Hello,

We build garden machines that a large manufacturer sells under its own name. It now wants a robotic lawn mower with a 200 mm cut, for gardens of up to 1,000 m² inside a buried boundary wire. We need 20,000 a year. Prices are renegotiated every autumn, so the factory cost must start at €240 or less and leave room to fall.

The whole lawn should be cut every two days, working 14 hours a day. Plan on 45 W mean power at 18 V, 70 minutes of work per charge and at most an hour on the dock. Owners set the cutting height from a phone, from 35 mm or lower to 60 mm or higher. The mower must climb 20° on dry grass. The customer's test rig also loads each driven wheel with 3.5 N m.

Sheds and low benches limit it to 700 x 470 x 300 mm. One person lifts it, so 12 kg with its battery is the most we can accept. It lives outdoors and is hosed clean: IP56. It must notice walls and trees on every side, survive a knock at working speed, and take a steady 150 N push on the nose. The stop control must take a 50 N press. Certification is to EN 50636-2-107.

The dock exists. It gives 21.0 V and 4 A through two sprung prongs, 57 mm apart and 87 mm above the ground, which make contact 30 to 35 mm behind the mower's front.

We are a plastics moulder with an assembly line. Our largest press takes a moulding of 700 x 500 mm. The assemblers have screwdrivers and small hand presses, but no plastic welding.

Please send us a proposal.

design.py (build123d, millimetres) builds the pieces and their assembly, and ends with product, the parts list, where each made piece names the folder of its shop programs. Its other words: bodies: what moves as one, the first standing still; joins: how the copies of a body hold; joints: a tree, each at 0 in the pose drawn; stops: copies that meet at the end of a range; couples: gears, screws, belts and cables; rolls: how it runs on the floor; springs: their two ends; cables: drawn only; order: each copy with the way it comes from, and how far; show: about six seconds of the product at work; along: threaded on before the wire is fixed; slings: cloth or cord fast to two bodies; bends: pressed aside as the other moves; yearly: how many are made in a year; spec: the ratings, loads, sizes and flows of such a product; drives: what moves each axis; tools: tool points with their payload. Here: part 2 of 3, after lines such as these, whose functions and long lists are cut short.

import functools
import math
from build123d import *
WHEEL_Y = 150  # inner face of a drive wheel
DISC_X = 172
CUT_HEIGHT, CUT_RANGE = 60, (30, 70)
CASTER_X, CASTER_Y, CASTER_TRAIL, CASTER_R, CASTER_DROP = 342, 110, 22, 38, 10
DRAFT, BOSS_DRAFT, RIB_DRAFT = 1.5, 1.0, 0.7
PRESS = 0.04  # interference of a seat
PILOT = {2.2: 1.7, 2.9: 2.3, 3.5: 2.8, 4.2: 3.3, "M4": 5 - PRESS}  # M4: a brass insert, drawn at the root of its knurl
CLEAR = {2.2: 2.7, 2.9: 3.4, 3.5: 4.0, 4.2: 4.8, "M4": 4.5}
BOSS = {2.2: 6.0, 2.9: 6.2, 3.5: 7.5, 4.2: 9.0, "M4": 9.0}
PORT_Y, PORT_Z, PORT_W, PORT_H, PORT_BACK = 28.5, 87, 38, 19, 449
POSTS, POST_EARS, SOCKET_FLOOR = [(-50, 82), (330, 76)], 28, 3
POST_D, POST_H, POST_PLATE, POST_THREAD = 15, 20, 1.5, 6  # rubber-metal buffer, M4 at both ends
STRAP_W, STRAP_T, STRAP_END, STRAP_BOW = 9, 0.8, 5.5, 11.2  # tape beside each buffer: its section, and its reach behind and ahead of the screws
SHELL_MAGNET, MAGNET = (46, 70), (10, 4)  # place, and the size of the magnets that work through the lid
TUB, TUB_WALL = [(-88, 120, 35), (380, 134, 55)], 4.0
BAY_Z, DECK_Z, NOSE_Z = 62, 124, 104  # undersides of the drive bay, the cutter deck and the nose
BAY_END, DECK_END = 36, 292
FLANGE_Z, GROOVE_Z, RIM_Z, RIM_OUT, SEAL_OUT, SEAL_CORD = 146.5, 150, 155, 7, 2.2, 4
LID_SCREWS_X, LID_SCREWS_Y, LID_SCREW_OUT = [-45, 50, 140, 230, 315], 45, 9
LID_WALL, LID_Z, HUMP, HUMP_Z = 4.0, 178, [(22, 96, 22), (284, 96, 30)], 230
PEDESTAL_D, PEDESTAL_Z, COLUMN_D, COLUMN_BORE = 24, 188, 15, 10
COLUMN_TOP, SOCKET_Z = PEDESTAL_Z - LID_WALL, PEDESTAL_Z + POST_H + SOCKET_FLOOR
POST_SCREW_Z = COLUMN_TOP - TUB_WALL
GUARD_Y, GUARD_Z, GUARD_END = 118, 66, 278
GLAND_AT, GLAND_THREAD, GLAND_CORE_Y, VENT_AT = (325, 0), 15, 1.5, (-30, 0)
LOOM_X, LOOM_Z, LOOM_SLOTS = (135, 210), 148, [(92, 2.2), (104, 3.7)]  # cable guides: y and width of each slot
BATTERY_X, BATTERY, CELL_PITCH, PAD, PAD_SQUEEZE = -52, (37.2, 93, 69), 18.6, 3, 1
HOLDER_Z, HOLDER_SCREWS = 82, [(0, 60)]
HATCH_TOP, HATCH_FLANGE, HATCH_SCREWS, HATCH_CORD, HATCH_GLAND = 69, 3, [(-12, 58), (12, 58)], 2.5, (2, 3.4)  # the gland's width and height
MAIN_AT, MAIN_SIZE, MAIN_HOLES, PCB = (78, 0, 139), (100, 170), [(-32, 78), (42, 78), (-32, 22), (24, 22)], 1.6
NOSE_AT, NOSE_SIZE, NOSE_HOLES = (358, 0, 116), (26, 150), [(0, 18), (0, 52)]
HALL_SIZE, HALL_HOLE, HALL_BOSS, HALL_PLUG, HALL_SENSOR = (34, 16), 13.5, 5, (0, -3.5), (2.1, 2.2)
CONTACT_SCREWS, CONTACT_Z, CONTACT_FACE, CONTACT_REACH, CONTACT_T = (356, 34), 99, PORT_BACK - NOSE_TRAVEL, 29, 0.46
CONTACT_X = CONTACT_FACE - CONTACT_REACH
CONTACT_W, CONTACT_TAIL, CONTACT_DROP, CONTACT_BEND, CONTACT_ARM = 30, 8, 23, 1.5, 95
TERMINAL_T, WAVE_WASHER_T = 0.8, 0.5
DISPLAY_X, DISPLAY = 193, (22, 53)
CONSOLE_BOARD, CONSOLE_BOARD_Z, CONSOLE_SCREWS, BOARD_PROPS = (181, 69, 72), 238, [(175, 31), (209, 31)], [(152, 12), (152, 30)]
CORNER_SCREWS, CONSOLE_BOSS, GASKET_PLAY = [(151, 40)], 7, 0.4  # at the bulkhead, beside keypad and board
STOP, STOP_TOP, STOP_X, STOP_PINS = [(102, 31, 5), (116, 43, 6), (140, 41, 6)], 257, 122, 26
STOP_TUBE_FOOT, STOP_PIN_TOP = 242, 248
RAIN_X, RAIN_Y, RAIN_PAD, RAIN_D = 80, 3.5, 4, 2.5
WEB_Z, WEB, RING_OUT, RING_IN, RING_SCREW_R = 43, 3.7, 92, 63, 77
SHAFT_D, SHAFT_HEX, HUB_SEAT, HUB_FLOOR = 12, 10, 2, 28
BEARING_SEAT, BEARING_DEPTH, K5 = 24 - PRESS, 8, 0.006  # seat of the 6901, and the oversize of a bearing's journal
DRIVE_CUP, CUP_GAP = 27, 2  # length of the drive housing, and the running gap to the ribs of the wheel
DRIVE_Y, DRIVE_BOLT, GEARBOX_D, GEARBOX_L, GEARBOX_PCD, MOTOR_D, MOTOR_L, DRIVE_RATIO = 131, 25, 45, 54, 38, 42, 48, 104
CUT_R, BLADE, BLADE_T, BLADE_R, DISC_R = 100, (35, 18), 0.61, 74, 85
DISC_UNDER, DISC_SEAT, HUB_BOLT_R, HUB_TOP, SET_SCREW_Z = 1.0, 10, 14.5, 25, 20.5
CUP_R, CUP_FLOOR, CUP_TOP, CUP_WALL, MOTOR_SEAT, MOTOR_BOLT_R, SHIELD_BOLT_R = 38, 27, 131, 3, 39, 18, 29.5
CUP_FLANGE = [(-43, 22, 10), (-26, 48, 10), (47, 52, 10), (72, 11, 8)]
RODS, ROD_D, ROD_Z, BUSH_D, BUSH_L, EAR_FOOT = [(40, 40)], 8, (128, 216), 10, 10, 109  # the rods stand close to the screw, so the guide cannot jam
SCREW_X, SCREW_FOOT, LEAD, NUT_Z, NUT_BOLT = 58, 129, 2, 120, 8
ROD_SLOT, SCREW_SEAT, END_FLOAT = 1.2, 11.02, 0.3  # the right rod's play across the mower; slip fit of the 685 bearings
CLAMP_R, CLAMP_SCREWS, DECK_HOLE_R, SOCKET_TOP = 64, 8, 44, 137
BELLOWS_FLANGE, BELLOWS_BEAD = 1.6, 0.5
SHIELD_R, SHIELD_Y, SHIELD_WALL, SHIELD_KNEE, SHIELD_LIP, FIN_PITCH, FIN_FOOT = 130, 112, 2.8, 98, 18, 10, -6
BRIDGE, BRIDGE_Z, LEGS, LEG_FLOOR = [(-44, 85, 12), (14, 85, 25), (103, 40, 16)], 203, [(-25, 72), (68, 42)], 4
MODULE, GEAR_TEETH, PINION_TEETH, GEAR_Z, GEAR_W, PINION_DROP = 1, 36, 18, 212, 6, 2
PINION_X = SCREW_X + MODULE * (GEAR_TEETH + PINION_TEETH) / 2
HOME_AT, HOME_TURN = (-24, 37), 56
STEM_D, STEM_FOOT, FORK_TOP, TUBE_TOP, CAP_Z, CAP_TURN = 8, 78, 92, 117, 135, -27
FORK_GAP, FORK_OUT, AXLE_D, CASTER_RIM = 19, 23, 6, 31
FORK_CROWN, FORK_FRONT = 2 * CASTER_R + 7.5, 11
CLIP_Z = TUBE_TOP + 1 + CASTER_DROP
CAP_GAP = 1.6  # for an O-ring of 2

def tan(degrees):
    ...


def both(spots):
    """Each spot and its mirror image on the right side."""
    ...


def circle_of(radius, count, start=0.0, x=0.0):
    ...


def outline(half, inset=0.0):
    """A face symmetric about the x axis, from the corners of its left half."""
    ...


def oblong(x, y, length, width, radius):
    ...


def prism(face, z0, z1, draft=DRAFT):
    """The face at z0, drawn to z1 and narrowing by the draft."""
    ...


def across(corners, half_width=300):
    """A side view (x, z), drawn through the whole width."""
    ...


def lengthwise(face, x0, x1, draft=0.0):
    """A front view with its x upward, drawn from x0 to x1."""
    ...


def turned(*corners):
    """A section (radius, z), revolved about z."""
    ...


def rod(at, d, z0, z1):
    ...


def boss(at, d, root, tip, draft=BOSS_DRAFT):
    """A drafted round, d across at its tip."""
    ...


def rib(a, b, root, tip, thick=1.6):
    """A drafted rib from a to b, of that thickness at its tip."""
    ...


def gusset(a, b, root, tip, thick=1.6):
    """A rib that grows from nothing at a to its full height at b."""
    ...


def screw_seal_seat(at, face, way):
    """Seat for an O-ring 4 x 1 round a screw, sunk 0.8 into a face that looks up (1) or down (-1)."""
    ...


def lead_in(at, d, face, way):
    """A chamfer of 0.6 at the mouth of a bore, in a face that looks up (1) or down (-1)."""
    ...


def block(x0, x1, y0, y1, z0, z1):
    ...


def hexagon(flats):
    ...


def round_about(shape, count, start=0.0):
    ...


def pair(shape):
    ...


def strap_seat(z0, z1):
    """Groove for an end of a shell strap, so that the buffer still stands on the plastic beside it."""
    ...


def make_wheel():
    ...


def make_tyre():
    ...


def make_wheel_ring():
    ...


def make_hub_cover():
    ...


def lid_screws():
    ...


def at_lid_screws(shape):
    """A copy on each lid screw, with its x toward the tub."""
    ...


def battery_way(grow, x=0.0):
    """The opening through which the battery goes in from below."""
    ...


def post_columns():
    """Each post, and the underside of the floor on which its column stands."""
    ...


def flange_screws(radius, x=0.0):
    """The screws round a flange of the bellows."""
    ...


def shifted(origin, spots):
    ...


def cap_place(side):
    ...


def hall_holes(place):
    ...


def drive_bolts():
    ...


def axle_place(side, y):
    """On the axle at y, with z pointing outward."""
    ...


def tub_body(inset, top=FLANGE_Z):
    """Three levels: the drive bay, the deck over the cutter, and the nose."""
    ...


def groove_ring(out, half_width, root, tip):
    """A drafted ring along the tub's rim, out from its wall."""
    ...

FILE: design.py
@functools.cache
def make_tub():
    bay, deck, front = BAY_Z + TUB_WALL, DECK_Z + TUB_WALL, NOSE_Z + TUB_WALL
    disc, casters = (DISC_X, 0), both([(CASTER_X, CASTER_Y)])
    rods, screw = shifted(disc, both(RODS)), (DISC_X + SCREW_X, 0)
    # Spots, screw, the floor that they stand on, and their top
    posts = [(shifted((BATTERY_X, 0), both(HOLDER_SCREWS)), 3.5, bay, HOLDER_Z), (shifted(MAIN_AT, both(MAIN_HOLES)), 2.9, deck, MAIN_AT[2]),
             (shifted(disc, both(LEGS)), 4.2, deck, SOCKET_TOP), (shifted(NOSE_AT, both(NOSE_HOLES)), 2.9, front, NOSE_AT[2]),
             (hall_holes(cap_place(1)) + hall_holes(cap_place(-1)), 2.2, front, CAP_Z)]
    clamp, hatch = flange_screws(CLAMP_R, DISC_X), shifted((BATTERY_X, 0), both(HATCH_SCREWS))
    with BuildPart() as tub:
        add(tub_body(0))
        add(prism(outline(TUB, -RIM_OUT), FLANGE_Z, RIM_Z))
        # Each lid screw has an ear of full width, with a boss and two gussets under it
        ear = prism(oblong(3, 0, 16, 10, 4.5), FLANGE_Z, RIM_Z, BOSS_DRAFT) + boss((0, 0), BOSS[4.2], FLANGE_Z, FLANGE_Z - 6)
        add(at_lid_screws(ear.fuse(*[gusset((-1, y), (LID_SCREW_OUT + 2, y), FLANGE_Z + 0.5, FLANGE_Z - 20, 1.8) for y in (3.2, -3.2)])))
        # A collar and four bosses for each wheel drive
        collar = Solid.make_cone(27.4, 27, 16, Plane((0, 0, -16))).fuse(*[boss(at, BOSS[4.2], -16, 0) for at in drive_bolts()])
        add([axle_place(side, DRIVE_Y) * collar for side in (1, -1)])
        add(tub_body(TUB_WALL, RIM_Z + 1), mode=Mode.SUBTRACT)
        add(groove_ring(SEAL_OUT, 2.6, RIM_Z + 0.1, GROOVE_Z), mode=Mode.SUBTRACT)
        bores = [boss((0, 0), GEARBOX_D + 0.6, 1, -20, 0.6)] + [rod(at, PILOT[4.2], -10.2, 1) for at in drive_bolts()]
        add([axle_place(side, DRIVE_Y) * bore for side in (1, -1) for bore in bores], mode=Mode.SUBTRACT)
        # Guard walls beside the cutter, and stiffening ribs inside
        add(pair(rib((BAY_END - 4, GUARD_Y - 1.5), (GUARD_END, GUARD_Y), DECK_Z + 1, GUARD_Z, 2.8) - tub_body(TUB_WALL / 2)))
        ribs_across = [rib((x, y or -140), (x, 140), floor - 1, floor + high, 2.2) for x, y, floor, high in
                       ((-22, 0, bay, 15), (0, 0, bay, 18), (26, 0, bay, 16), (58, 0, deck, 7), (88, 0, deck, 7), (135, 82, deck, 14), (172, 70, deck, 14), (210, 70, deck, 14),
                        (275, 0, deck, 12), (305, 0, front, 14), (CASTER_X, 84, front, 8))]
        ribs_along = [rib((x0, y), (x1, y), floor - 1, floor + high, 2.2) for x0, x1, y, floor, high in
                      ((-95, 40, 75, bay, 14), (-22, 40, 36, bay, 14), (44, 100, 50, deck, 6.5), (44, 288, 98, deck, 10), (296, 385, 84, front, 13), (305, 385, CASTER_Y, front, 8))]
        add([side for wall in ribs_across + ribs_along for side in pair((wall & tub_body(TUB_WALL / 2)).split(Plane.ZX))])
        # Slotted guides hold the looms along both walls
        guides = [rib((x, 87), (x, 110), deck - 1, LOOM_Z + 5, 2.3) - [rib((x - 3, y), (x + 3, y), LOOM_Z + 6, LOOM_Z - 2.5, slot) for y, slot in LOOM_SLOTS] for x in LOOM_X]
        add([side for guide in guides for side in pair(guide)])
        # The battery's opening, with a fence above it and a gland with a lead-in for the hatch's seal
        wide, high = HATCH_GLAND
        add([prism(battery_way(grow, BATTERY_X), bay - 1, top) for grow, top in ((4.2, HATCH_TOP), (2.8, HATCH_TOP + 10))] + [boss(at, BOSS["M4"], bay - 1, BAY_Z + 11.5) for at in hatch])
        add([prism(battery_way(0.2, BATTERY_X), HATCH_TOP + 11, BAY_Z, RIB_DRAFT), prism(battery_way(wide - 0.25, BATTERY_X), BAY_Z, BAY_Z + high, RIB_DRAFT),
             prism(battery_way(wide + 0.35, BATTERY_X), BAY_Z - 0.2, BAY_Z + 1, 35)] + [rod(at, PILOT["M4"], 50, BAY_Z + 9) for at in hatch], mode=Mode.SUBTRACT)
        # A hollow column under each post takes its screw outside the sealed room; an O-ring 6 x 1.5 lies in its top
        add([boss(at, COLUMN_D, under + TUB_WALL - 1, COLUMN_TOP) for at, under in post_columns()])
        add([boss(at, COLUMN_BORE, under - 1, POST_SCREW_Z) + rod(at, CLEAR["M4"], 170, 190) + rod(at, 9.2, COLUMN_TOP - 1.2, 190) for at, under in post_columns()], mode=Mode.SUBTRACT)
        # Bosses, rod sockets, the lift screw's bearing seat and the caster tubes
        add([boss(at, BOSS[size], floor - 1, top) for spots, size, floor, top in posts for at in spots])
        add([boss(at, BOSS[3.5], deck - 1, SOCKET_TOP - 1.5) for at in clamp] + [boss(at, 14.5, deck - 1, SOCKET_TOP) for at in rods] + [boss(screw, 16.5, deck - 1, SCREW_FOOT + 5)])
        add([boss(at, d, NOSE_Z + 1.5, tip) for at in casters for d, tip in ((18.4, TUBE_TOP), (17.5, FORK_TOP + 1))])
        add([boss(at, BOSS[4.2], NOSE_Z + 1, CONTACT_ARM) for at in both([CONTACT_SCREWS])])
        holes = [rod(at, PILOT[size], floor - 1 if top - floor < 20 else top - 7.5, top + 1) for spots, size, floor, top in posts for at in spots]
        holes += [boss(at, 3, NOSE_Z - 1, CAP_Z - 11) for at in posts[-1][0]]
        holes += [rod(at, PILOT[4.2], 130, 160) for at in lid_screws()] + [rod(at, PILOT[3.5], DECK_Z - 1, SOCKET_TOP - 3.5) for at in clamp]
        # The left rod is pressed in and leads; the right one stands in a slot and only keeps the cutter from turning
        holes += [rod(rods[0], ROD_D - PRESS, ROD_Z[0], 140) + lead_in(rods[0], ROD_D, SOCKET_TOP, 1)]
        holes += [prism(oblong(*rods[1], ROD_D + 0.1, ROD_D + ROD_SLOT, ROD_D / 2), ROD_Z[0], 140, 0) + lead_in(rods[1], ROD_D + ROD_SLOT, SOCKET_TOP, 1)]
        holes += [rod(screw, SCREW_SEAT, SCREW_FOOT, 140) + rod(screw, 8.5, deck, 140) + lead_in(screw, SCREW_SEAT, SCREW_FOOT + 5, 1)]
        holes += [rod(at, BUSH_D, 80, 130) for at in casters]
        holes += [rod(at, PILOT[4.2], 90, NOSE_Z + 1.7) for at in both([CONTACT_SCREWS])] + [rod(GLAND_AT, 12.3, 95, 115)]
        add(holes + [boss(disc, 2 * DECK_HOLE_R, deck + 1, DECK_Z - 1)], mode=Mode.SUBTRACT)
    return tub.part


def cord_ring(face, cord):
    path = face.outer_wire()
    with BuildPart() as seal:
        add(Solid.sweep(Face(Wire.make_circle(cord / 2, Plane(path @ 0, z_dir=path % 0))), path))
    return seal.part


@functools.cache
def make_lid_seal():
    return cord_ring(outline(TUB, -SEAL_OUT), SEAL_CORD)


@functools.cache
def make_hatch_seal():
    return cord_ring(battery_way(HATCH_GLAND[0] / 2 - 0.27), HATCH_CORD)


@functools.cache
def make_battery_hatch():
    """The battery stands on its plug, and the O-ring round the plug seals in the tub's gland, squeezed by a fifth."""
    under, skin = BAY_Z - HATCH_FLANGE, HATCH_TOP - 2.5
    flange = oblong(0, 0, BATTERY[0] + 13, 2 * HATCH_SCREWS[0][1] + 18, 10)
    with BuildPart() as hatch:
        add([prism(flange, BAY_Z, under - 4), prism(battery_way(-0.25), BAY_Z, HATCH_TOP, RIB_DRAFT)])
        chamfer(hatch.edges().group_by(Axis.Z)[-1], 0.8)
        add([prism(Face(flange.outer_wire().offset_2d(-2.4)), under - 4, under), prism(battery_way(-2.8), under, skin)], mode=Mode.SUBTRACT)
        add([rib((0, -BATTERY[1] / 2 + 1), (0, BATTERY[1] / 2 - 1), skin + 1, under + 1, 1.5)] + [rib((1 - BATTERY[0] / 2, y), (BATTERY[0] / 2 - 1, y), skin + 1, under + 1, 1.5) for y in (-27, -9, 9, 27)])
        add([rod(at, CLEAR["M4"], 50, 70) for at in both(HATCH_SCREWS)], mode=Mode.SUBTRACT)
    return hatch.part


@functools.cache
def lid_body(inset):
    foot = RIM_Z - 5 * bool(inset)
    with BuildPart() as body:
        add(prism(outline(TUB, inset - (RIM_Z - foot) * tan(5)), foot, LID_Z - inset, 5))
        fillet(body.edges().group_by(Axis.Z)[-1], 7 - inset)
        add(prism(outline(HUMP, inset - 2.5), LID_Z - 8, HUMP_Z - inset, 2.5))
        fillet(body.edges().group_by(Axis.Z)[-1], 7 - inset)
        add([boss(at, PEDESTAL_D - 2 * inset, LID_Z - 8, PEDESTAL_Z - inset) for at in both(POSTS)])
        add(prism(oblong(RAIN_X, 0, 17 - 1.6 * inset, 28 - 1.6 * inset, 5 - inset), HUMP_Z - 6, HUMP_Z + RAIN_PAD - inset, 3))
    return body.solid()


def lid_hall_places():
    """The Hall boards that hang under the lid: under the stop key, and under the shell's two magnets. Each of these two lies midway between a board's sensors,
    whose difference tells the shift along the board and is nil at rest, whatever the gap; the boards lie at right angles, so a knock from any side shows."""
    z = HUMP_Z - LID_WALL - HALL_BOSS
    return [Location((STOP_X, 0, z), (180, 0, 90))] + [Location((x, y, z), (180, 0, math.copysign(45, y))) * Pos(0, -HALL_SENSOR[1]) for x, y in both([SHELL_MAGNET])]


@functools.cache
def make_lid():
    ceiling, top = HUMP_Z - LID_WALL, RIM_Z + LID_WALL
    halls = [at for place in lid_hall_places() for at in hall_holes(place)]
    with BuildPart() as lid:
        add(lid_body(0))
        add(prism(outline(TUB, -RIM_OUT), RIM_Z, top))
        add(at_lid_screws(prism(oblong(2, 0, 15, 11, 3.5), RIM_Z, top, BOSS_DRAFT)))
        add(lid_body(LID_WALL), mode=Mode.SUBTRACT)
        add(groove_ring(SEAL_OUT, 1.3, RIM_Z, GROOVE_Z + 0.7 * SEAL_CORD))  # the tongue squeezes the sponge cord by 30 %
        stiffeners = [rib((x, -140), (x, 140), LID_Z - 2, LID_Z - 13, 2) for x in (-70, -10, 300, 348)]
        add([wall & lid_body(LID_WALL / 2) for wall in stiffeners])
        add([boss(at, BOSS[2.2], ceiling + 1, ceiling - HALL_BOSS) for at in halls] + [boss(at, 4, HUMP_Z - 1, CONSOLE_BOARD_Z) for at in both(BOARD_PROPS)])
        add([boss(at, CONSOLE_BOSS, HUMP_Z - 1, CONSOLE_BOARD_Z) for at in both(CONSOLE_SCREWS)])
        add([boss(at, CONSOLE_BOSS, HUMP_Z - 1, CONSOLE_BOARD_Z + PCB) for at in both(CORNER_SCREWS)])
        for at in both([(STOP_X, STOP_PINS)]):  # a collar locates the stop spring, and a pin the key
            add([boss(at, 8.2, HUMP_Z - 1, HUMP_Z + 2.5) - boss(at, 6, HUMP_Z + 3, HUMP_Z), boss(at, 3.9, HUMP_Z - 1, STOP_PIN_TOP, 0.5)])
        funnel = turned((POST_D / 2 + 0.3, 0), (PEDESTAL_D / 2, 0), (PEDESTAL_D / 2 - 0.05, 2), (POST_D / 2 + 2.3, 2))  # leads a post onto its pedestal
        add([Pos(*at, PEDESTAL_Z) * funnel for at in both(POSTS)])
        holes = [rod(at, CLEAR[4.2], 150, 165) for at in lid_screws()] + [rod(at, PILOT[2.2], 215, ceiling + 1.2) for at in halls]
        holes += [rod(at, CLEAR[2.9], 220, 240) + rod(at, 6.2, 220, ceiling + 1) for at in both(CONSOLE_SCREWS + CORNER_SCREWS)] + [rod(at, CLEAR[4.2], LID_Z, 195) for at in both(POSTS)]
        holes += [rod(at, RAIN_D - 0.02, 225, 240) + rod(at, RAIN_D + 1.6, HUMP_Z + RAIN_PAD - 1.4, 240) for at in both([(RAIN_X, RAIN_Y)])]  # with a bore for an O-ring
        holes += [rod(VENT_AT, 12.3, 170, 185), prism(oblong(DISPLAY_X, 0, 16, 26, 3), HUMP_Z + 1, 225)]
        holes += [Pos(*at, PEDESTAL_Z) * strap_seat(-STRAP_T, 3) for at in both(POSTS)]
        add(holes, mode=Mode.SUBTRACT)
    return lid.part


def holder_body(inset):
    top = HATCH_TOP + BATTERY[2] + 2 * (PAD - PAD_SQUEEZE) + 2.5
    return prism(oblong(0, 0, BATTERY[0] + 9.6 - 2 * inset, BATTERY[1] + 9.6 - 2 * inset, 12 - inset), HOLDER_Z - bool(inset), top - inset)


@functools.cache
def make_battery_holder():
    with BuildPart() as holder:
        add(holder_body(0))
        fillet(holder.edges().group_by(Axis.Z)[-1], 3.5)
        add(prism(oblong(0, 0, 34, 2 * HOLDER_SCREWS[0][1] + 12, 5), HOLDER_Z, HOLDER_Z + 3))
        add(holder_body(2.5), mode=Mode.SUBTRACT)
        add([rod(at, CLEAR[3.5], 70, 90) for at in both(HOLDER_SCREWS)], mode=Mode.SUBTRACT)
        add([prism(oblong(0, y, 22, 18, 4), 148, 138) for y in (-28, 0, 28)], mode=Mode.SUBTRACT)
    return holder.part


@functools.cache
def make_battery_pad():
    """Foam, drawn uncompressed; the middle hole passes the pack's plug."""
    with BuildPart() as pad:
        extrude(oblong(0, 0, BATTERY[0] - 3, BATTERY[1] - 3, 8), PAD)
        Hole(7)
    return pad.part


def contact_screws():
    return both([(CONTACT_X, PORT_Y)])


@functools.cache
def make_contact_holder():
    """Carries the charging contacts from the tub to the bumper's ports. They stand on bosses, so both their legs can spring;
    two ribs keep them apart and square, and the apron ends their travel and keeps grass out."""
    x, y = CONTACT_SCREWS
    apron, guide = CONTACT_FACE - 7, PORT_Y - CONTACT_W / 2 - 1.3
    with BuildPart() as holder:
        add(prism(outline([(x - 9, y + 9, 7), (apron + 2, PORT_Y + 19, 4)]), CONTACT_ARM, CONTACT_ARM - 3))
        add(rib((apron, -PORT_Y - 16), (apron, PORT_Y + 16), CONTACT_ARM - 1, PORT_Z - 30, 2))
        add([boss(at, BOSS["M4"] + 0.5, CONTACT_ARM - 1, tip) for at in contact_screws() for tip in (CONTACT_Z, CONTACT_Z - 10)])
        add(pair(rib((x - 4, guide), (apron, guide), CONTACT_ARM - 1, CONTACT_Z + 2, 2)))
        add([rod(at, PILOT["M4"], 80, 105) for at in contact_screws()] + [rod(at, CLEAR[4.2], 80, 105) for at in both([CONTACT_SCREWS])], mode=Mode.SUBTRACT)
    return holder.part


@functools.cache
def make_charging_contact():
    """An angle of spring strip; the origin lies under its screw."""
    reach, t, r = CONTACT_REACH, CONTACT_T, CONTACT_BEND
    side = [(-CONTACT_TAIL, 0), (reach - t, 0, r), (reach - t, -CONTACT_DROP), (reach, -CONTACT_DROP), (reach, t, r + t), (-CONTACT_TAIL, t)]
    with BuildPart() as contact:
        add(across(side, CONTACT_W / 2))
        add(rod((0, 0), CLEAR["M4"], -1, 1), mode=Mode.SUBTRACT)
    return contact.part


# ================================================================ Wheel drive; z runs outward from the tub's collar
@functools.cache
def make_drive_housing():
    """Carries the gearmotor, a 6901 bearing and a 12 x 22 x 5 lip seal; its cup round the wheel's hub keeps grass off the seal."""
    with BuildPart() as housing:
        add(prism(oblong(0, 0, 2 * DRIVE_BOLT + 12, 2 * DRIVE_BOLT + 12, 6), 0, 4))
        add(boss((0, 0), 29.4, 3, DRIVE_CUP))
        add([rib((13.5 * c, 13.5 * s), (30 * c, 30 * s), 3, 11, 2.2) for c, s in circle_of(1, 4, 45)])
        add(turned((0, -1), (12.5, -1), (12.5, 0), (BEARING_SEAT / 2, 0.5), (BEARING_SEAT / 2, BEARING_DEPTH), (10, BEARING_DEPTH), (10, 11), (11, 11), (11, 16), (11.6, 17), (12, DRIVE_CUP + 1), (0, DRIVE_CUP + 1)), mode=Mode.SUBTRACT)
        add(turned((23.8, -1), (26.6, -1), (26.5, 1.5), (23.9, 1.5)), mode=Mode.SUBTRACT)  # groove for an O-ring 48 x 2
        add([rod(at, CLEAR[4.2], -1, 12) for at in drive_bolts()] + [rod(at, 4.4, -1, 12) + screw_seal_seat(at, 0, -1) for at in circle_of(GEARBOX_PCD / 2, 4)], mode=Mode.SUBTRACT)
    return housing.part


@functools.cache
def make_wheel_gearbox():
    r = GEARBOX_D / 2
    with BuildPart() as gearbox:
        add(turned((9.5, 1.8), (11.45, 1.8), (11.85, 1.4), (11.85, 0), (r, 0, 0.3), (r, -12), (r - 0.6, -12), (r - 0.6, 8 - GEARBOX_L), (r, 8 - GEARBOX_L), (r, -GEARBOX_L, 0.8),
                   (6, -GEARBOX_L), (6, 4 - GEARBOX_L), (18.2, 4 - GEARBOX_L), (18.2, -11), (6.05, -11), (6.05, 1), (9.5, 1)))
        add([rod(at, 4, -9, 1) for at in circle_of(GEARBOX_PCD / 2, 4)], mode=Mode.SUBTRACT)
    return gearbox.part


SHAFT_END = WHEEL_Y + HUB_FLOOR - 3.5 - DRIVE_Y


@functools.cache
def make_wheel_shaft():
    """The gearbox's planet carriers and output shaft; its end is a hexagon of 10 with an M5 thread, by which it is drawn into its bearing."""
    shoulder, journal = WHEEL_Y + HUB_SEAT - DRIVE_Y, (SHAFT_D + K5) / 2
    with BuildPart() as shaft:
        add(turned((0, shoulder - 0.3), (journal, shoulder - 0.3), (journal, -11.1), (17.5, -11.1), (17.5, 4.1 - GEARBOX_L), (4.5, 4.1 - GEARBOX_L), (4.5, 14 - GEARBOX_L), (0, 14 - GEARBOX_L)))
        add(prism(hexagon(SHAFT_HEX), shoulder - 1, SHAFT_END, 0) & turned((0, 0), (6, 0), (6, SHAFT_END - 1.2), (4.8, SHAFT_END), (0, SHAFT_END)))
        add(rod((0, 0), 5, SHAFT_END - 15, SHAFT_END), mode=Mode.SUBTRACT)
    return shaft.part


@functools.cache
def make_wheel_motor():
    r, face, back = MOTOR_D / 2, -GEARBOX_L, -GEARBOX_L - MOTOR_L
    with BuildPart() as motor:
        add(turned((2.55, face), (r, face, 0.5), (r, back + 9), (r - 1, back + 9), (r - 1, back, 2), (0, back), (0, back + 8), (10.5, back + 8), (10.5, face - 5), (2.55, face - 5)))
    return motor.part

@functools.cache
def make_wheel_rotor():
    face, back = -GEARBOX_L, -GEARBOX_L - MOTOR_L
    with BuildPart() as rotor:
        add(turned((0, back + 8.1), (10.2, back + 8.1), (10.2, face - 5.1), (2.5, face - 5.1), (2.5, face + 4), (4, face + 4), (4, face + 13), (0, face + 13)))
    return rotor.part


# ================================================================ Cutter; z runs up from the cutting plane
def cup_body(inset, top):
    return boss((0, 0), 2 * (CUP_R - inset), top, CUP_FLOOR + inset)


@functools.cache
def make_motor_cup():
    floor, under = CUP_FLOOR + CUP_WALL, CUP_TOP - CUP_WALL
    motor, shield, ears = circle_of(MOTOR_BOLT_R, 4), flange_screws(SHIELD_BOLT_R), both(RODS)
    nut = both([(SCREW_X, NUT_BOLT)])
    with BuildPart() as cup:
        add(cup_body(0, under))
        add(prism(outline(CUP_FLANGE), under, CUP_TOP))
        add([boss(at, 15.5, under, EAR_FOOT) for at in ears] + [boss(at, BOSS[2.9], under, NUT_Z) for at in nut] + [boss(HOME_AT, 10, under, under - 3)])
        webs = [rib((CUP_R - 2, 0), (far, 0), under, EAR_FOOT + 3, 2) for far in (math.hypot(*RODS[0]) - 6, SCREW_X - 12)]
        add([*pair(webs[0].rotate(Axis.Z, 45)), webs[1]])
        add(cup_body(CUP_WALL, CUP_TOP + 1), mode=Mode.SUBTRACT)
        add([boss((0, 0), 21.5, floor - 1, MOTOR_SEAT)] + [boss(at, 10, floor - 1, MOTOR_SEAT) for at in motor] + [boss(at, BOSS[3.5], floor - 1, floor + 9) for at in shield])
        holes = [rod((0, 0), 16, floor, 40) + rod((0, 0), 10, 20, 40), rod((SCREW_X, 0), 9.4, 120, 140), rod(HOME_AT, 6.15, under, 140)]
        holes += [boss(at, 4.4, CUP_FLOOR - 1, MOTOR_SEAT, 0.6) + screw_seal_seat(at, MOTOR_SEAT, 1) for at in motor] + [rod(at, PILOT[3.5], 20, floor + 7) for at in shield] + [rod(at, PILOT[2.9], 110, 140) for at in nut]
        add(holes + [rod(at, BUSH_D, 100, 140) for at in ears], mode=Mode.SUBTRACT)
    return cup.part


@functools.cache
def make_blade_motor():
    """Brushless, 57 x 72, on two 608 bearings; z = 0 is its face."""
    with BuildPart() as motor:
        add(turned((4.05, -1.5), (7.97, -1.5), (7.97, 0), (28.5, 0, 1), (28.5, 10), (28, 10), (28, 60), (28.5, 60), (28.5, 72, 2), (0, 72), (0, 62), (14.5, 62), (14.5, 10), (4.05, 10)))
        add([rod(at, 4, -1, 9) for at in circle_of(MOTOR_BOLT_R, 4)], mode=Mode.SUBTRACT)
    return motor.part


@functools.cache
def make_blade_rotor():
    end = DISC_SEAT - 2.5 - MOTOR_SEAT
    with BuildPart() as rotor:
        add(turned((0, end), (3.5, end), (3.99, end + 0.5), (3.99, 10.1), (14.2, 10.1), (14.2, 61.9), (0, 61.9)))
        add(block(3.2, 5, -4, 4, SET_SCREW_Z - 2.5 - MOTOR_SEAT, SET_SCREW_Z + 2.5 - MOTOR_SEAT), mode=Mode.SUBTRACT)  # a flat with two shoulders: the set screw cannot slide off it
    return rotor.part


HUB = dict(spigot=13.9, flange=37, flange_top=DISC_SEAT + 7, boss=20, bore=8, foot=DISC_SEAT - 3, edge=0.5)


@functools.cache
def make_disc_hub():
    spigot, flange, neck, e = HUB["spigot"] / 2, HUB["flange"] / 2, HUB["boss"] / 2, HUB["edge"]
    foot, shoulder, bore = HUB["foot"], HUB["flange_top"], HUB["bore"] / 2
    with BuildPart() as hub:
        add(turned((bore, foot), (spigot - e, foot), (spigot, foot + e), (spigot, DISC_SEAT), (flange, DISC_SEAT), (flange, shoulder - e), (flange - e, shoulder),
                   (neck, shoulder), (neck, HUB_TOP - e), (neck - e, HUB_TOP), (bore + e, HUB_TOP), (bore, HUB_TOP - e)))
        add([rod(at, 4, DISC_SEAT, shoulder) for at in circle_of(HUB_BOLT_R, 3, 60)], mode=Mode.SUBTRACT)
        add(Solid.make_cylinder(2, neck, Plane((0, 0, SET_SCREW_Z), z_dir=(1, 0, 0))), mode=Mode.SUBTRACT)
    return hub.part


@functools.cache
def make_blade_disc():
    top, blades = DISC_UNDER + 3, circle_of(BLADE_R, 3)
    with BuildPart() as disc:
        add(turned((7, DISC_SEAT - 3), (29, DISC_SEAT - 3), (43, DISC_UNDER), (DISC_R - 0.4, DISC_UNDER, 2), (DISC_R, DISC_SEAT), (DISC_R - 2.4, DISC_SEAT), (DISC_R - 2.8, top),
                   (43.6, top), (29.6, DISC_SEAT), (7, DISC_SEAT)))
        add(round_about(rib((36, 0), (DISC_R - 1.5, 0), top - 1, DISC_SEAT - 1, 1.8) - turned((0, -5), (55, -5), (55, DISC_UNDER + 1), (44, DISC_UNDER + 1), (30, DISC_SEAT - 2), (0, DISC_SEAT - 2)), 6))
        add([boss(at, 10.5, top - 1, DISC_UNDER + 11) for at in blades])
        add([rod(at, PILOT["M4"], 0, DISC_UNDER + 9) for at in blades] + [rod(at, 4.5, 0, 20) for at in circle_of(HUB_BOLT_R, 3, 60)], mode=Mode.SUBTRACT)
    return disc.part


BLADE_TIP = math.sqrt(CUT_R ** 2 - (BLADE[1] / 2) ** 2) - BLADE_R
BLADE_HOLE, BLADE_BEVEL = 6.3, 15


@functools.cache
def make_blade():
    """Ground on both long edges; the origin is its pivot."""
    length, half = BLADE[0], BLADE[1] / 2
    with BuildPart() as blade:
        with BuildSketch(Plane.YZ.offset(BLADE_TIP - length)):
            Polygon((-half, 0), (half, 0), (half - BLADE_T / tan(BLADE_BEVEL), BLADE_T), (BLADE_T / tan(BLADE_BEVEL) - half, BLADE_T), align=None)
        extrude(amount=length)
        add(rod((0, 0), BLADE_HOLE, -1, 1), mode=Mode.SUBTRACT)
    return blade.part


BLADE_SCREW = dict(head=10, head_high=2.6, shoulder=6, shoulder_long=DISC_UNDER, thread=7.5, run_out=1.1, relief=3.1, slot=1.2, slot_deep=1.4)


@functools.cache
def make_blade_screw():
    """Slotted M4 with a shoulder on which the blade swings; z = 0 is the face under the head."""
    s = BLADE_SCREW
    top, head, neck, tip = s["head_high"], s["head"] / 2, -s["shoulder_long"], -s["shoulder_long"] - s["thread"]
    with BuildPart() as screw:
        add(turned((0, top), (head - 0.8, top), (head, top - 0.8), (head, 0), (s["shoulder"] / 2, 0), (s["shoulder"] / 2, neck),
                   (s["relief"] / 2, neck), (s["relief"] / 2, neck - s["run_out"]), (2, neck - s["run_out"]), (2, tip), (0, tip)))
        add(block(-head, head, -s["slot"] / 2, s["slot"] / 2, top - s["slot_deep"], top), mode=Mode.SUBTRACT)
    return screw.part


@functools.cache
def make_shield():
    """A hood over the disc, with a comb all round that reaches below the blades. Its fins lie in the way of travel:
    grass comes upright between them and clippings leave, but a finger cannot pass; their slanted fronts ride over what they meet."""
    top, bolts, count = CUP_FLOOR - BELLOWS_FLANGE, flange_screws(SHIELD_BOLT_R), SHIELD_Y // FIN_PITCH
    under = top - SHIELD_WALL
    comb = turned((CUT_R + 6.6, FIN_FOOT), (CUT_R + 13, FIN_FOOT), (SHIELD_R - 1, SHIELD_LIP - 2), (SHIELD_R - 0.9, SHIELD_LIP + 1.2), (CUT_R + 6, under))
    with BuildPart() as shield:
        add(turned((24, under), (SHIELD_KNEE, under, 40), (SHIELD_R, SHIELD_LIP), (SHIELD_R - 0.1, SHIELD_LIP + SHIELD_WALL), (SHIELD_KNEE + 0.2, top, 43), (24, top)))
        add(block(-SHIELD_R - 1, SHIELD_R + 1, -SHIELD_Y, SHIELD_Y, 0, CUP_FLOOR), mode=Mode.INTERSECT)
        add([fin for k in range(-count, count + 1) for fin in (rib((-SHIELD_R, k * FIN_PITCH), (SHIELD_R, k * FIN_PITCH), top, FIN_FOOT - 1, 2.4) & comb).solids()])
        # Ribs above, and under the plate between the screws that squeeze the bellows' bead
        add(round_about(rib((58, 0), (SHIELD_KNEE - 4, 0), top - 1, top + 3, 1.8), 12) + round_about(rib((25, 0), (70, 0), under + 1, under - 4, 1.8), CLAMP_SCREWS))
        add([boss(at, 7, top - 1, CUP_FLOOR) for at in bolts])
        add([rod(at, CLEAR[3.5], 15, 30) for at in bolts], mode=Mode.SUBTRACT)
    return shield.part


BELLOWS_IN, BELLOWS_OUT, BELLOWS_WALL, FOLDS = 42, 54.5, 1.4, 3


def bellows_line(out):
    """The folds from the lower flange to the upper one, moved outward by out."""
    low, high = CUP_FLOOR, DECK_Z - CUT_HEIGHT - BELLOWS_FLANGE
    step = (high - low - 6) / (2 * FOLDS)
    folds = [((BELLOWS_OUT if k % 2 else BELLOWS_IN + 2) + out, low + 3 + k * step) for k in range(2 * FOLDS + 1)]
    return [(BELLOWS_IN + 2 + out, low), *folds, (BELLOWS_IN + 2 + out, high)]


@functools.cache
def make_bellows():
    """Each flange seals on a narrow bead, drawn free: the screws squeeze it by a quarter, and the flat of the flange not at all."""
    inner, outer = bellows_line(-BELLOWS_WALL), bellows_line(BELLOWS_WALL)
    low, high, t = inner[0][1], inner[-1][1], BELLOWS_FLANGE
    with BuildPart() as bellows:
        add(turned((24, low), (24, low - t), (outer[0][0], low - t), *outer[1:], (CLAMP_R + 5.5, high), (CLAMP_R + 5.5, high + t), (inner[-1][0], high + t), *inner[-2::-1]))
        add([turned((r - 0.9, z), (r + 0.9, z), (r + 0.4, z + BELLOWS_BEAD), (r - 0.4, z + BELLOWS_BEAD)) for r, z in ((SHIELD_BOLT_R + 5.6, low), (CLAMP_R - 5.6, high + t))])
        add([rod(at, 7.4, 20, 30) for at in flange_screws(SHIELD_BOLT_R)] + [rod(at, 7.4, high - 1, high + 3) for at in flange_screws(CLAMP_R)], mode=Mode.SUBTRACT)
    return bellows.part


@functools.cache
def make_clamp_ring():
    """Its pips set the squeeze of the bellows' bead; z = 0 is the tub's underside."""
    bolts, top = flange_screws(CLAMP_R), -BELLOWS_FLANGE
    with BuildPart() as ring:
        add(turned((BELLOWS_OUT + 2.2, top), (BELLOWS_OUT + 2.3, top - 3), (CLAMP_R + 5.6, top - 3), (CLAMP_R + 5.8, -8), (CLAMP_R + 7.8, -8), (CLAMP_R + 8, top)))
        add([boss(at, 7, -2, 0) for at in bolts])
        add([rod(at, CLEAR[3.5], -10, 1) for at in bolts], mode=Mode.SUBTRACT)
    return ring.part


def home_place():
    return Location((*HOME_AT, BRIDGE_Z + 3 + 3), HOME_TURN)


@functools.cache
def make_lift_bridge():
    """Stands on four hollow legs, and holds the rods, the lift screw's upper bearing and the lift motor."""
    top, rods, legs, halls = BRIDGE_Z + 3, both(RODS), both(LEGS), hall_holes(home_place())
    with BuildPart() as bridge:
        add(prism(outline(BRIDGE), BRIDGE_Z, top + 6))
        add(prism(outline(BRIDGE, 2.3), top + 6, top), mode=Mode.SUBTRACT)
        add([boss(at, 16, BRIDGE_Z, SOCKET_TOP) for at in legs] + [boss(at, 14, top - 1, ROD_Z[1] + 2.5) for at in rods])
        add([boss((SCREW_X, 0), 16.5, top - 1, BRIDGE_Z + 7.5)] + [boss(at, BOSS[2.2], top - 1, top + 3) for at in halls])
        holes = [boss(at, 10.6, top + 1, SOCKET_TOP + LEG_FLOOR) + rod(at, CLEAR[4.2], 130, 150) for at in legs]
        holes += [boss(rods[0], ROD_D + 0.12, 200, ROD_Z[1] + 0.4, 0.6) + lead_in(rods[0], ROD_D + 0.4, BRIDGE_Z, -1)]
        holes += [prism(oblong(*rods[1], ROD_D + 0.45, ROD_D + 0.35 + ROD_SLOT, ROD_D / 2), 200, ROD_Z[1] + 0.4, 0.6) + lead_in(rods[1], ROD_D + 0.3 + ROD_SLOT, BRIDGE_Z, -1)]
        holes += [rod((SCREW_X, 0), SCREW_SEAT, 200, BRIDGE_Z + 5) + rod((SCREW_X, 0), 8.5, 200, 220) + lead_in((SCREW_X, 0), SCREW_SEAT, BRIDGE_Z, -1)]
        holes += [rod((PINION_X, 0), 7.1, 200, 220), boss((0, 0), 44, top + 1, BRIDGE_Z - 1)]
        add(holes + [rod(at, 3.4, 200, 208) for at in both([(PINION_X, 8.5)])] + [rod(at, PILOT[2.2], 200, 220) for at in halls], mode=Mode.SUBTRACT)
    return bridge.part


def d_shaft(d, flat, z0, z1):
    return rod((0, 0), d, z0, z1) - block(flat, d, -d, d, z0, z1)


def spur_gear(teeth, bore, flat, phase, drop=0):
    """Involute teeth, 20 degrees, with 0.15 of backlash in the pair; phase turns them by that part of a pitch.
    With a drop, a flange under the teeth reaches beneath the other gear, which keeps this one on its shaft."""
    pitch = MODULE * teeth / 2
    base, root, tip = pitch * math.cos(math.radians(20)), pitch - 1.25 * MODULE, pitch + MODULE

    def involute(r):
        return math.tan(angle := math.acos(base / r)) - angle

    start = max(base, root + 0.2)
    side = [(r, (math.pi * MODULE / 2 - 0.075) / (2 * pitch) + involute(pitch) - involute(r)) for r in (start + (tip - start) * (k / 4) ** 1.5 for k in range(5))]
    edges = []
    for k in range(teeth):
        def at(r, angle):
            return Vector(r, 0).rotate(Axis.Z, 360 * (k + phase) / teeth + math.degrees(angle))

        up, down, foot = [at(r, -a) for r, a in side], [at(r, a) for r, a in side[::-1]], side[0][1]
        edges += [Edge.make_line(at(root, -foot), up[0]), Edge.make_spline(up), Edge.make_line(up[-1], down[0]), Edge.make_spline(down),
                  Edge.make_line(down[-1], at(root, foot)), Edge.make_line(at(root, foot), at(root, 2 * math.pi / teeth - foot))]
    with BuildPart() as gear:
        extrude(Face(Wire(edges)).translate((0, 0, -drop / 2)), GEAR_W + drop / 2, dir=(0, 0, 1))
        if drop:
            add(rod((0, 0), 2 * tip + 1, -drop, -0.6))
        add(turned((bore / 2 + 2, GEAR_W + 1), (bore / 2 + 2.1, 2.8), (root - 2, 2.8), (root - 1.9, GEAR_W + 1)), mode=Mode.SUBTRACT)
        add(d_shaft(bore, flat, -drop - 1, GEAR_W + 1), mode=Mode.SUBTRACT)
    return gear.part


@functools.cache
def make_lift_gear():
    return spur_gear(GEAR_TEETH, 4.93, 2.06, 0)


@functools.cache
def make_lift_pinion():
    return spur_gear(PINION_TEETH, 3.92, 1.46, 0.5, PINION_DROP)


@functools.cache
def make_lift_screw():
    """Tr8 x 2, with journals on which two 685 bearings are pressed to their shoulders, a flat for the gear and a groove for its clip."""
    low, high, journal, clip = SCREW_FOOT, BRIDGE_Z - END_FLOAT, (5 + K5) / 2, GEAR_Z + GEAR_W + 0.2
    with BuildPart() as screw:
        add(turned((0, low), (2.2, low), (journal, low + 0.3), (journal, low + 5), (3.3, low + 5), (3.3, low + 6), (4, low + 6.7), (4, high - 1.7), (3.3, high - 1), (3.3, high),
                   (journal, high), (journal, clip), (2, clip), (2, clip + 0.75), (journal, clip + 0.75), (journal, clip + 2), (2.2, clip + 2.3), (0, clip + 2.3)))
        add(block(2.1, 5, -5, 5, GEAR_Z, clip + 3), mode=Mode.SUBTRACT)
    return screw.part


@functools.cache
def make_lift_nut():
    with BuildPart() as nut:
        add(turned((4.05, 0), (11, 0), (11, -3.5), (5.1, -3.5), (5.1, -12), (4.05, -12)))
        add([rod(at, 3.5, -4, 1) for at in circle_of(NUT_BOLT, 4)], mode=Mode.SUBTRACT)
    return nut.part


@functools.cache
def make_lift_motor():
    """A 25 mm gearmotor with its encoder; z = 0 is its face."""
    with BuildPart() as motor:
        add(turned((2.03, 2.5), (3.5, 2.5), (3.5, 0), (12.5, 0, 0.4), (12.5, -21), (12.2, -21), (12.2, -52), (10, -52), (10, -60, 1), (0, -60), (0, -8.1), (3.2, -8.1), (3.2, -5), (2.03, -5)))
        add([rod(at, 3, -5, 1) for at in both([(0, 8.5)])], mode=Mode.SUBTRACT)
    return motor.part


@functools.cache
def make_lift_motor_shaft():
    seat = GEAR_Z - PINION_DROP - BRIDGE_Z
    with BuildPart() as shaft:
        add(turned((0, -8), (3.1, -8), (3.1, -5.1), (2, -5.1), (2, seat), (0, seat)))
        add(d_shaft(4, 1.5, seat, seat + PINION_DROP + GEAR_W))
    return shaft.part


# ================================================================ Caster; the origin lies on the ground under its stem
def fork_gap():
    return lengthwise(outline([(10, FORK_GAP + 0.35, 0), (FORK_CROWN, FORK_GAP - 0.6, 2)]), -70, 50)


@functools.cache
def make_caster_fork():
    crown, x = FORK_CROWN, -CASTER_TRAIL
    with BuildPart() as fork:
        add(across([(x - 9, CASTER_R - 9, 7), (x + 7, CASTER_R - 9, 7), (FORK_FRONT, crown - 8), (10.5, crown + 3.5, 2), (x - 6, crown + 3.5, 4)], 30))
        add(lengthwise(outline([(20, FORK_OUT + 0.1, 0), (crown + 3.5, FORK_OUT - 0.7, 4)]), -50, 50), mode=Mode.INTERSECT)
        add(fork_gap(), mode=Mode.SUBTRACT)
        add([boss((0, 0), 15, crown + 1, tip) for tip in (FORK_TOP, STEM_FOOT)])
        add([rod((0, 0), STEM_D - 0.1, 70, 100), Solid.make_cylinder(AXLE_D / 2 + 0.05, 60, Plane((x, -30, CASTER_R), z_dir=(0, 1, 0)))], mode=Mode.SUBTRACT)
    return fork.part


@functools.cache
def make_caster_wheel():
    hub, rim = FORK_GAP - 0.5, FORK_GAP - 2
    half = [(AXLE_D / 2 + 0.08, 2.5), (AXLE_D / 2 + 0.24, hub), (6.2, hub), (6.6, 1.6, -0.8), (CASTER_RIM - 3.1, 1.6, -1.2), (CASTER_RIM - 2.8, rim), (CASTER_RIM - 0.4, rim), (CASTER_RIM, 0.5)]
    with BuildPart() as wheel:
        add(turned(*half, *[(c[0], -c[1], *c[2:]) for c in reversed(half)]))
        add([spoke for way in (1, -1) for spoke in round_about(rib((5, 0), (CASTER_RIM - 2, 0), way, way * 13, 1.6), 6)])
    return wheel.part


@functools.cache
def make_caster_tyre():
    """Moulded over the caster wheel."""
    rim = FORK_GAP - 2
    half = [(CASTER_RIM, 0.5), (CASTER_RIM - 0.4, rim), (CASTER_R - 1.5, rim, 3), (CASTER_R, 4, 40)]
    with BuildPart() as tyre:
        add(turned(*half, *[(c[0], -c[1], *c[2:]) for c in reversed(half)]))
    return tyre.part


def grooved_pin(d, head, head_high, groove_z, groove_d, groove_w, length):
    """The section of a headed pin with a groove for an E-clip; z = 0 lies under its head."""
    r, g = d / 2, groove_d / 2
    return [(0, -head_high), (head / 2 - 0.5, -head_high), (head / 2, 0.5 - head_high), (head / 2, 0), (r, 0), (r, groove_z), (g, groove_z), (g, groove_z + groove_w),
            (r, groove_z + groove_w), (r, length - 0.5), (r - 0.5, length), (0, length)]


STEM = dict(d=STEM_D - 0.06, head=12, head_high=2.5, groove_z=CLIP_Z - STEM_FOOT, groove_d=7, groove_w=0.95, length=CLIP_Z + 3 - STEM_FOOT)
CASTER_AXLE = dict(d=AXLE_D - 0.04, head=10, head_high=2, groove_z=2 * FORK_OUT + 0.3, groove_d=5, groove_w=0.75, length=2 * FORK_OUT + 3.3)


@functools.cache
def make_caster_stem():
    with BuildPart() as stem:
        add(turned(*grooved_pin(**STEM)))
    return stem.part


@functools.cache
def make_caster_axle():
    with BuildPart() as axle:
        add(turned(*grooved_pin(**CASTER_AXLE)))
    return axle.part


@functools.cache
def make_caster_cap():
    """Shuts the stem's tube on an O-ring and carries the lift sensor; z = 0 is the underside of its ears."""
    foot = TUBE_TOP + CAP_GAP - CAP_Z
    with BuildPart() as cap:
        add(prism(oblong(0, 0, 2 * HALL_HOLE + 9, 21, 6), 0, 2.5))
        add(boss((0, 0), 19, 0, foot, 0.6))
        add(boss((0, 0), 14.6, foot, 0, 0.6), mode=Mode.SUBTRACT)
        add([rod((way * HALL_HOLE, 0), CLEAR[2.2], -1, 3) for way in (1, -1)], mode=Mode.SUBTRACT)
    return cap.part


# ================================================================ Circuit boards, bare
def bare_board(size, holes, hole=3.2):
    with BuildPart() as board:
        with BuildSketch():
            RectangleRounded(*size, 2)
            with Locations(*holes):
                Circle(hole / 2, mode=Mode.SUBTRACT)
        extrude(amount=PCB)
    return board.part


CONSOLE_HOLES = shifted((-CONSOLE_BOARD[0], 0), both(CONSOLE_SCREWS))
HALL_HOLES = [(HALL_HOLE, 0), (-HALL_HOLE, 0)]


@functools.cache
def make_main_board():
    return bare_board(MAIN_SIZE, both(MAIN_HOLES))


@functools.cache
def make_nose_board():
    return bare_board(NOSE_SIZE, both(NOSE_HOLES))


@functools.cache
def make_console_board():
    return bare_board(CONSOLE_BOARD[1:], CONSOLE_HOLES)


@functools.cache
def make_hall_board():
    return bare_board(HALL_SIZE, HALL_HOLES, CLEAR[2.2])


# ================================================================ Bought parts
@functools.cache
def make_battery():
    """Ten 18650 cells, 5 in series and 2 in parallel, between two caps; the upper one holds the protection board."""
    with BuildPart() as pack:
        add([prism(oblong(0, 0, *BATTERY[:2], 9), z, z + 6, 0) for z in (0, BATTERY[2] - 6)])
        with Locations((0, 0, BATTERY[2] / 2)), GridLocations(CELL_PITCH, CELL_PITCH, 2, 5):
            Cylinder(9.1, 65)
    return pack.part


@functools.cache
def make_screw(d, length, head, head_high, drive):
    """The origin lies under the head. drive: the width of a hexagon socket, or 0 for a cross recess."""
    r = d / 2
    point = [(0, -length), (r - 0.1 * d, -length), (r, 0.12 * d - length)] if drive or d in (3, 4, 5) else [(0, -length), (0.2 * r, -length), (r, 0.8 * d - length)]
    with BuildPart() as screw:
        add(turned(*point, (r, 0), (head / 2, 0), (head / 2, head_high, min(0.45 * head_high, 1.4) if head_high < d else -0.4), (0, head_high)))
        if drive:
            add(prism(hexagon(drive), head_high * 0.45, head_high, 0), mode=Mode.SUBTRACT)
        else:
            add(round_about(block(-0.26 * head, 0.26 * head, -0.1 * d, 0.1 * d, 0.45 * head_high, head_high), 4)[:2], mode=Mode.SUBTRACT)
    return screw.part


def make_tapping_screw(d, length):
    return make_screw(d, length, *{2.2: (4.2, 1.83), 2.9: (5.5, 2.41), 3.5: (6.6, 2.9), 4.2: (8.0, 3.49)}[d], 0)


@functools.cache
def make_set_screw():
    with BuildPart() as screw:
        add(turned((0, -6), (1.55, -6), (2, -5.5), (2, 0), (0, 0)))
        add(prism(hexagon(2), -2.3, 0, 0), mode=Mode.SUBTRACT)
    return screw.part


@functools.cache
def make_ring(bore, outside, z0, z1):
    """Washers, bearing rings, inserts and magnets."""
    with BuildPart() as ring:
        add(turned((bore / 2, z0), (outside / 2, z0), (outside / 2, z1), (bore / 2, z1)))
    return ring.part


@functools.cache
def make_guide_rod():
    with BuildPart() as shaft:
        Cylinder(ROD_D / 2, ROD_Z[1] - ROD_Z[0], align=(Align.CENTER, Align.CENTER, Align.MIN))
        chamfer(shaft.edges().filter_by(GeomType.CIRCLE), 0.8)
    return shaft.part


@functools.cache
def make_bush():
    with BuildPart() as bush:
        add(turned((4.03, 1, -0.5), (7.5, 1), (7.5, 0), ((BUSH_D + PRESS) / 2, 0), ((BUSH_D + PRESS) / 2, 1.5 - BUSH_L), (4.7, 1 - BUSH_L), (4.03, 1 - BUSH_L, -0.3)))
    return bush.part


@functools.cache
def make_lip_seal(shaft, outside, width):
    r, R = shaft / 2, outside / 2 + 0.1
    with BuildPart() as seal:
        add(turned((r + 0.8, 0), (R, 0), (R, width), (R - 1.2, width), (R - 1.2, 1.2), (r + 1.6, 1.2), (r + 1.2, width - 1), (r, width - 1.5)))
    return seal.part


@functools.cache
def make_o_ring(bore, cord):
    with BuildPart() as ring:
        Torus((bore + cord) / 2, cord / 2)
    return ring.part


@functools.cache
def make_e_clip(groove, outside, thick):
    with BuildPart() as clip:
        add(turned((groove / 2, 0), (outside / 2, 0), (outside / 2, thick), (groove / 2, thick)))
        add(block(0, outside, -0.42 * groove, 0.42 * groove, -1, 1), mode=Mode.SUBTRACT)
    return clip.part


@functools.cache
def make_gland():
    with BuildPart() as gland:
        add([rod((0, 0), 12, -GLAND_THREAD, 6), prism(hexagon(15), 0, 3.5, 0), turned((0, 5.5), (8.35, 5.5), (8.35, 16), (6, 22), (0, 22))])
        add([rod((0, 0), 7, -GLAND_THREAD, 10)] + [rod(at, 2, 9, 22) for at in both([(0, GLAND_CORE_Y)])], mode=Mode.SUBTRACT)
    return gland.part


@functools.cache
def make_vent():
    with BuildPart() as vent:
        add([rod((0, 0), 12, -10, 1), prism(hexagon(16), 0, 3, 0), turned((0, 3), (7.8, 3), (7.8, 6, 1.5), (0, 6))])
        add(rod((0, 0), 7, -10, 3), mode=Mode.SUBTRACT)
    return vent.part


@functools.cache
def make_lock_nut():
    with BuildPart() as nut:
        add(prism(hexagon(18), 0, 6, 0))
        Hole(6)
    return nut.part


# ================================================================ Places
SIDES = (1, -1)  # copy 1 is the left one, copy 2 the right
UPSIDE_DOWN = (180, 0, 0)
CUTTER = Pos(DISC_X, 0, CUT_HEIGHT)
LIFT = Pos(DISC_X, 0, 0)
BATTERY_Z = HATCH_TOP + PAD - PAD_SQUEEZE
WHEELS = [axle_place(side, WHEEL_Y) for side in SIDES]
DRIVES = [axle_place(side, DRIVE_Y) for side in SIDES]
CASTERS = [Pos(CASTER_X, side * CASTER_Y) for side in SIDES]
CASTER_AXLES = [place * Location((-CASTER_TRAIL, 0, CASTER_R), (-90, 0, 0)) for place in CASTERS]
BLADES = [CUTTER * Rot(0, 0, 120 * k) * Pos(BLADE_R, 0) for k in range(3)]
HALLS = [cap_place(side) * Pos(0, 0, 2.5) for side in SIDES] + [LIFT * home_place()] + lid_hall_places()


def down(spots, z, place=Location()):
    """Places of screws that are driven downward, with their heads on z."""
    return [place * Pos(*at, z) for at in spots]


def up(spots, z, place=Location()):
    return [place * Location((*at, z), UPSIDE_DOWN) for at in spots]


if __name__ == "__main__":
    assembly = Compound(children=[
        # Chassis
        Location() * make_tub(),  # Tub-1
        Pos(0, 0, GROOVE_Z + SEAL_CORD / 2) * make_lid_seal(),  # Lid seal-1
        Location() * make_lid(),  # Lid-1
        *[at * make_tapping_screw(4.2, 16) for at in down(lid_screws(), RIM_Z + LID_WALL)],  # Lid screw
        Pos(*VENT_AT, LID_Z) * make_vent(),  # Vent-1
        Location((*GLAND_AT, NOSE_Z), UPSIDE_DOWN) * make_gland(),  # Gland-1
        *[at * make_lock_nut() for at in (Pos(*GLAND_AT, NOSE_Z + TUB_WALL), Pos(*VENT_AT, LID_Z - LID_WALL - 6))],  # Lock nut
        # Battery, boards and charging contacts
        *[Pos(BATTERY_X, 0, z) * make_battery_pad() for z in (BATTERY_Z + PAD_SQUEEZE / 2 - PAD, BATTERY_Z + BATTERY[2] - PAD_SQUEEZE / 2)],  # Battery pad
        Pos(BATTERY_X, 0, BATTERY_Z) * make_battery(),  # Battery-1
        Pos(BATTERY_X, 0) * make_battery_holder(),  # Battery holder-1
        *[at * make_tapping_screw(3.5, 13) for at in down(both(HOLDER_SCREWS), HOLDER_Z + 3, Pos(BATTERY_X, 0))],  # Holder screw
        *[at * make_ring(4, 5, -8, 0) for at in up(both(HATCH_SCREWS), BAY_Z, Pos(BATTERY_X, 0))],  # Hatch insert
        Pos(BATTERY_X, 0) * make_battery_hatch(),  # Battery hatch-1
        Pos(BATTERY_X, 0, BAY_Z + HATCH_GLAND[1] / 2) * make_hatch_seal(),  # Hatch seal-1
        *[at * make_screw(4, 10, 7.6, 2.2, 2.5) for at in up(both(HATCH_SCREWS), BAY_Z - HATCH_FLANGE, Pos(BATTERY_X, 0))],  # Hatch screw
        Pos(*MAIN_AT) * make_main_board(),  # Main board-1
        *[at * make_tapping_screw(2.9, 9.5) for at in down(both(MAIN_HOLES), PCB, Pos(*MAIN_AT))],  # Main board screw
        Pos(*NOSE_AT) * make_nose_board(),  # Wire sensor board-1
        *[at * make_tapping_screw(2.9, 9.5) for at in down(both(NOSE_HOLES), PCB, Pos(*NOSE_AT))],  # Sensor board screw
        *[at * make_hall_board() for at in HALLS],  # Hall board
        *[at * make_tapping_screw(2.2, 6.5) for hall in HALLS[2:] for at in down(HALL_HOLES, PCB, hall)],  # Hall board screw
        Location() * make_contact_holder(),  # Contact holder-1
        *[at * make_tapping_screw(4.2, 13) for at in up(both([CONTACT_SCREWS]), CONTACT_ARM - 3)],  # Contact holder screw
        *[at * make_ring(4, 5, -8, 0) for at in down(contact_screws(), CONTACT_Z)],  # Contact insert
        *[at * make_charging_contact() for at in down(contact_screws(), CONTACT_Z)],  # Charging contact
        *[at * make_ring(4.3, 8, 0, TERMINAL_T) for at in down(contact_screws(), CONTACT_Z + CONTACT_T)],  # Ring terminal
        *[at * make_ring(4.3, 9, 0, WAVE_WASHER_T) for at in down(contact_screws(), CONTACT_Z + CONTACT_T + TERMINAL_T)],  # Contact washer
        *[at * make_screw(4, 8, 8, 3.1, 0) for at in down(contact_screws(), CONTACT_Z + CONTACT_T + TERMINAL_T + WAVE_WASHER_T)],  # Contact screw
        # Wheel drives
        *[at * make_drive_housing() for at in DRIVES],  # Drive housing
        *[at * make_wheel_gearbox() for at in DRIVES],  # Wheel gearbox
        *[at * make_wheel_motor() for at in DRIVES],  # Wheel motor
        *[at * make_wheel_rotor() for at in DRIVES],  # Wheel motor rotor
        *[at * make_wheel_shaft() for at in DRIVES],  # Wheel shaft
        *[at * Pos(0, 0, 2) * make_ring(15.9, 24, 0, 6) for at in DRIVES],  # Wheel bearing outer ring
        *[at * Pos(0, 0, 2) * make_ring(SHAFT_D, 15.8, 0, 6) for at in DRIVES],  # Wheel bearing inner ring
        *[at * Pos(0, 0, 11) * make_lip_seal(SHAFT_D, 22, 5) for at in DRIVES],  # Wheel shaft seal
        *[at * Pos(0, 0, 0.75) * make_o_ring(48, 2) for at in DRIVES],  # Drive seal
        *[at * make_o_ring(4, 1) for drive in DRIVES for at in down(circle_of(GEARBOX_PCD / 2, 4), 0.4, drive)],  # Gearbox screw seal
        *[at * make_screw(4, 12, 7, 4, 3) for drive in DRIVES for at in down(circle_of(GEARBOX_PCD / 2, 4), 4, drive)],  # Gearbox screw
        *[at * make_tapping_screw(4.2, 13) for drive in DRIVES for at in down(drive_bolts(), 4, drive)],  # Drive screw
        # Drive wheels
        *[at * make_wheel() for at in WHEELS],  # Wheel
        *[at * make_tyre() for at in WHEELS],  # Tyre
        *[at * make_wheel_ring() for at in WHEELS],  # Wheel ring
        *[at * make_tapping_screw(2.9, 9.5) for wheel in WHEELS for at in up(circle_of(RING_SCREW_R, 6), WEB_Z - WEB, wheel)],  # Ring screw
        *[at * Pos(0, 0, HUB_FLOOR) * make_ring(5.3, 10, 0, 1) for at in WHEELS],  # Wheel washer
        *[at * Pos(0, 0, HUB_FLOOR + 1) * make_screw(5, 16, 8.5, 5, 4) for at in WHEELS],  # Wheel screw
        *[at * make_hub_cover() for at in WHEELS],  # Hub cover

        # Casters
        *[at * make_bush() for at in up(both([(CASTER_X, CASTER_Y)]), FORK_TOP + 1) + down(both([(CASTER_X, CASTER_Y)]), TUBE_TOP)],  # Stem bush
        *[at * make_caster_fork() for at in CASTERS],  # Caster fork
        *[at * Pos(0, 0, STEM_FOOT) * make_caster_stem() for at in CASTERS],  # Caster stem
        *[at * make_caster_wheel() for at in CASTER_AXLES],  # Caster wheel
        *[at * make_caster_tyre() for at in CASTER_AXLES],  # Caster tyre
        *[at * Pos(0, 0, -FORK_OUT) * make_caster_axle() for at in CASTER_AXLES],  # Caster axle
        *[at * Pos(0, 0, FORK_OUT + 0.32) * make_e_clip(5, 11, 0.7) for at in CASTER_AXLES],  # Axle clip
        *[at * Location((0, 0, CLIP_Z), 90 * side) * make_e_clip(7, 14, 0.9) for at, side in zip(CASTERS, SIDES)],  # Stem clip
        *[at * Pos(0, 0, CLIP_Z + 3) * make_ring(0, 6, 0, 3) for at in CASTERS],  # Stem magnet
        *[at * Pos(0, 0, TUBE_TOP + CAP_GAP / 2) * make_o_ring(15, 2) for at in CASTERS],  # Cap seal
        *[cap_place(side) * make_caster_cap() for side in SIDES],  # Caster cap
        *[at * make_tapping_screw(2.2, 9.5) for hall in HALLS[:2] for at in down(HALL_HOLES, PCB, hall)],  # Cap screw
        # Cutter
        CUTTER * make_motor_cup(),  # Motor cup-1
        CUTTER * Location((0, 0, CUP_FLOOR + CUP_WALL + 5), UPSIDE_DOWN) * make_lip_seal(8, 16, 5),  # Blade shaft seal-1
        CUTTER * Pos(0, 0, MOTOR_SEAT) * make_blade_motor(),  # Blade motor-1
        CUTTER * Pos(0, 0, MOTOR_SEAT) * make_blade_rotor(),  # Blade motor rotor-1
        *[at * make_o_ring(4, 1) for at in down(circle_of(MOTOR_BOLT_R, 4), MOTOR_SEAT - 0.4, CUTTER)],  # Screw seal
        *[at * make_screw(4, 20, 7.6, 2.2, 2.5) for at in up(circle_of(MOTOR_BOLT_R, 4), CUP_FLOOR, CUTTER)],  # Blade motor screw
        CUTTER * make_disc_hub(),  # Disc hub-1
        CUTTER * Location((9.2, 0, SET_SCREW_Z), (0, 90, 0)) * make_set_screw(),  # Set screw-1
        CUTTER * make_blade_disc(),  # Blade disc-1
        *[at * make_screw(4, 10, 7.6, 2.2, 2.5) for at in up(circle_of(HUB_BOLT_R, 3, 60), DISC_SEAT - 3, CUTTER)],  # Disc screw
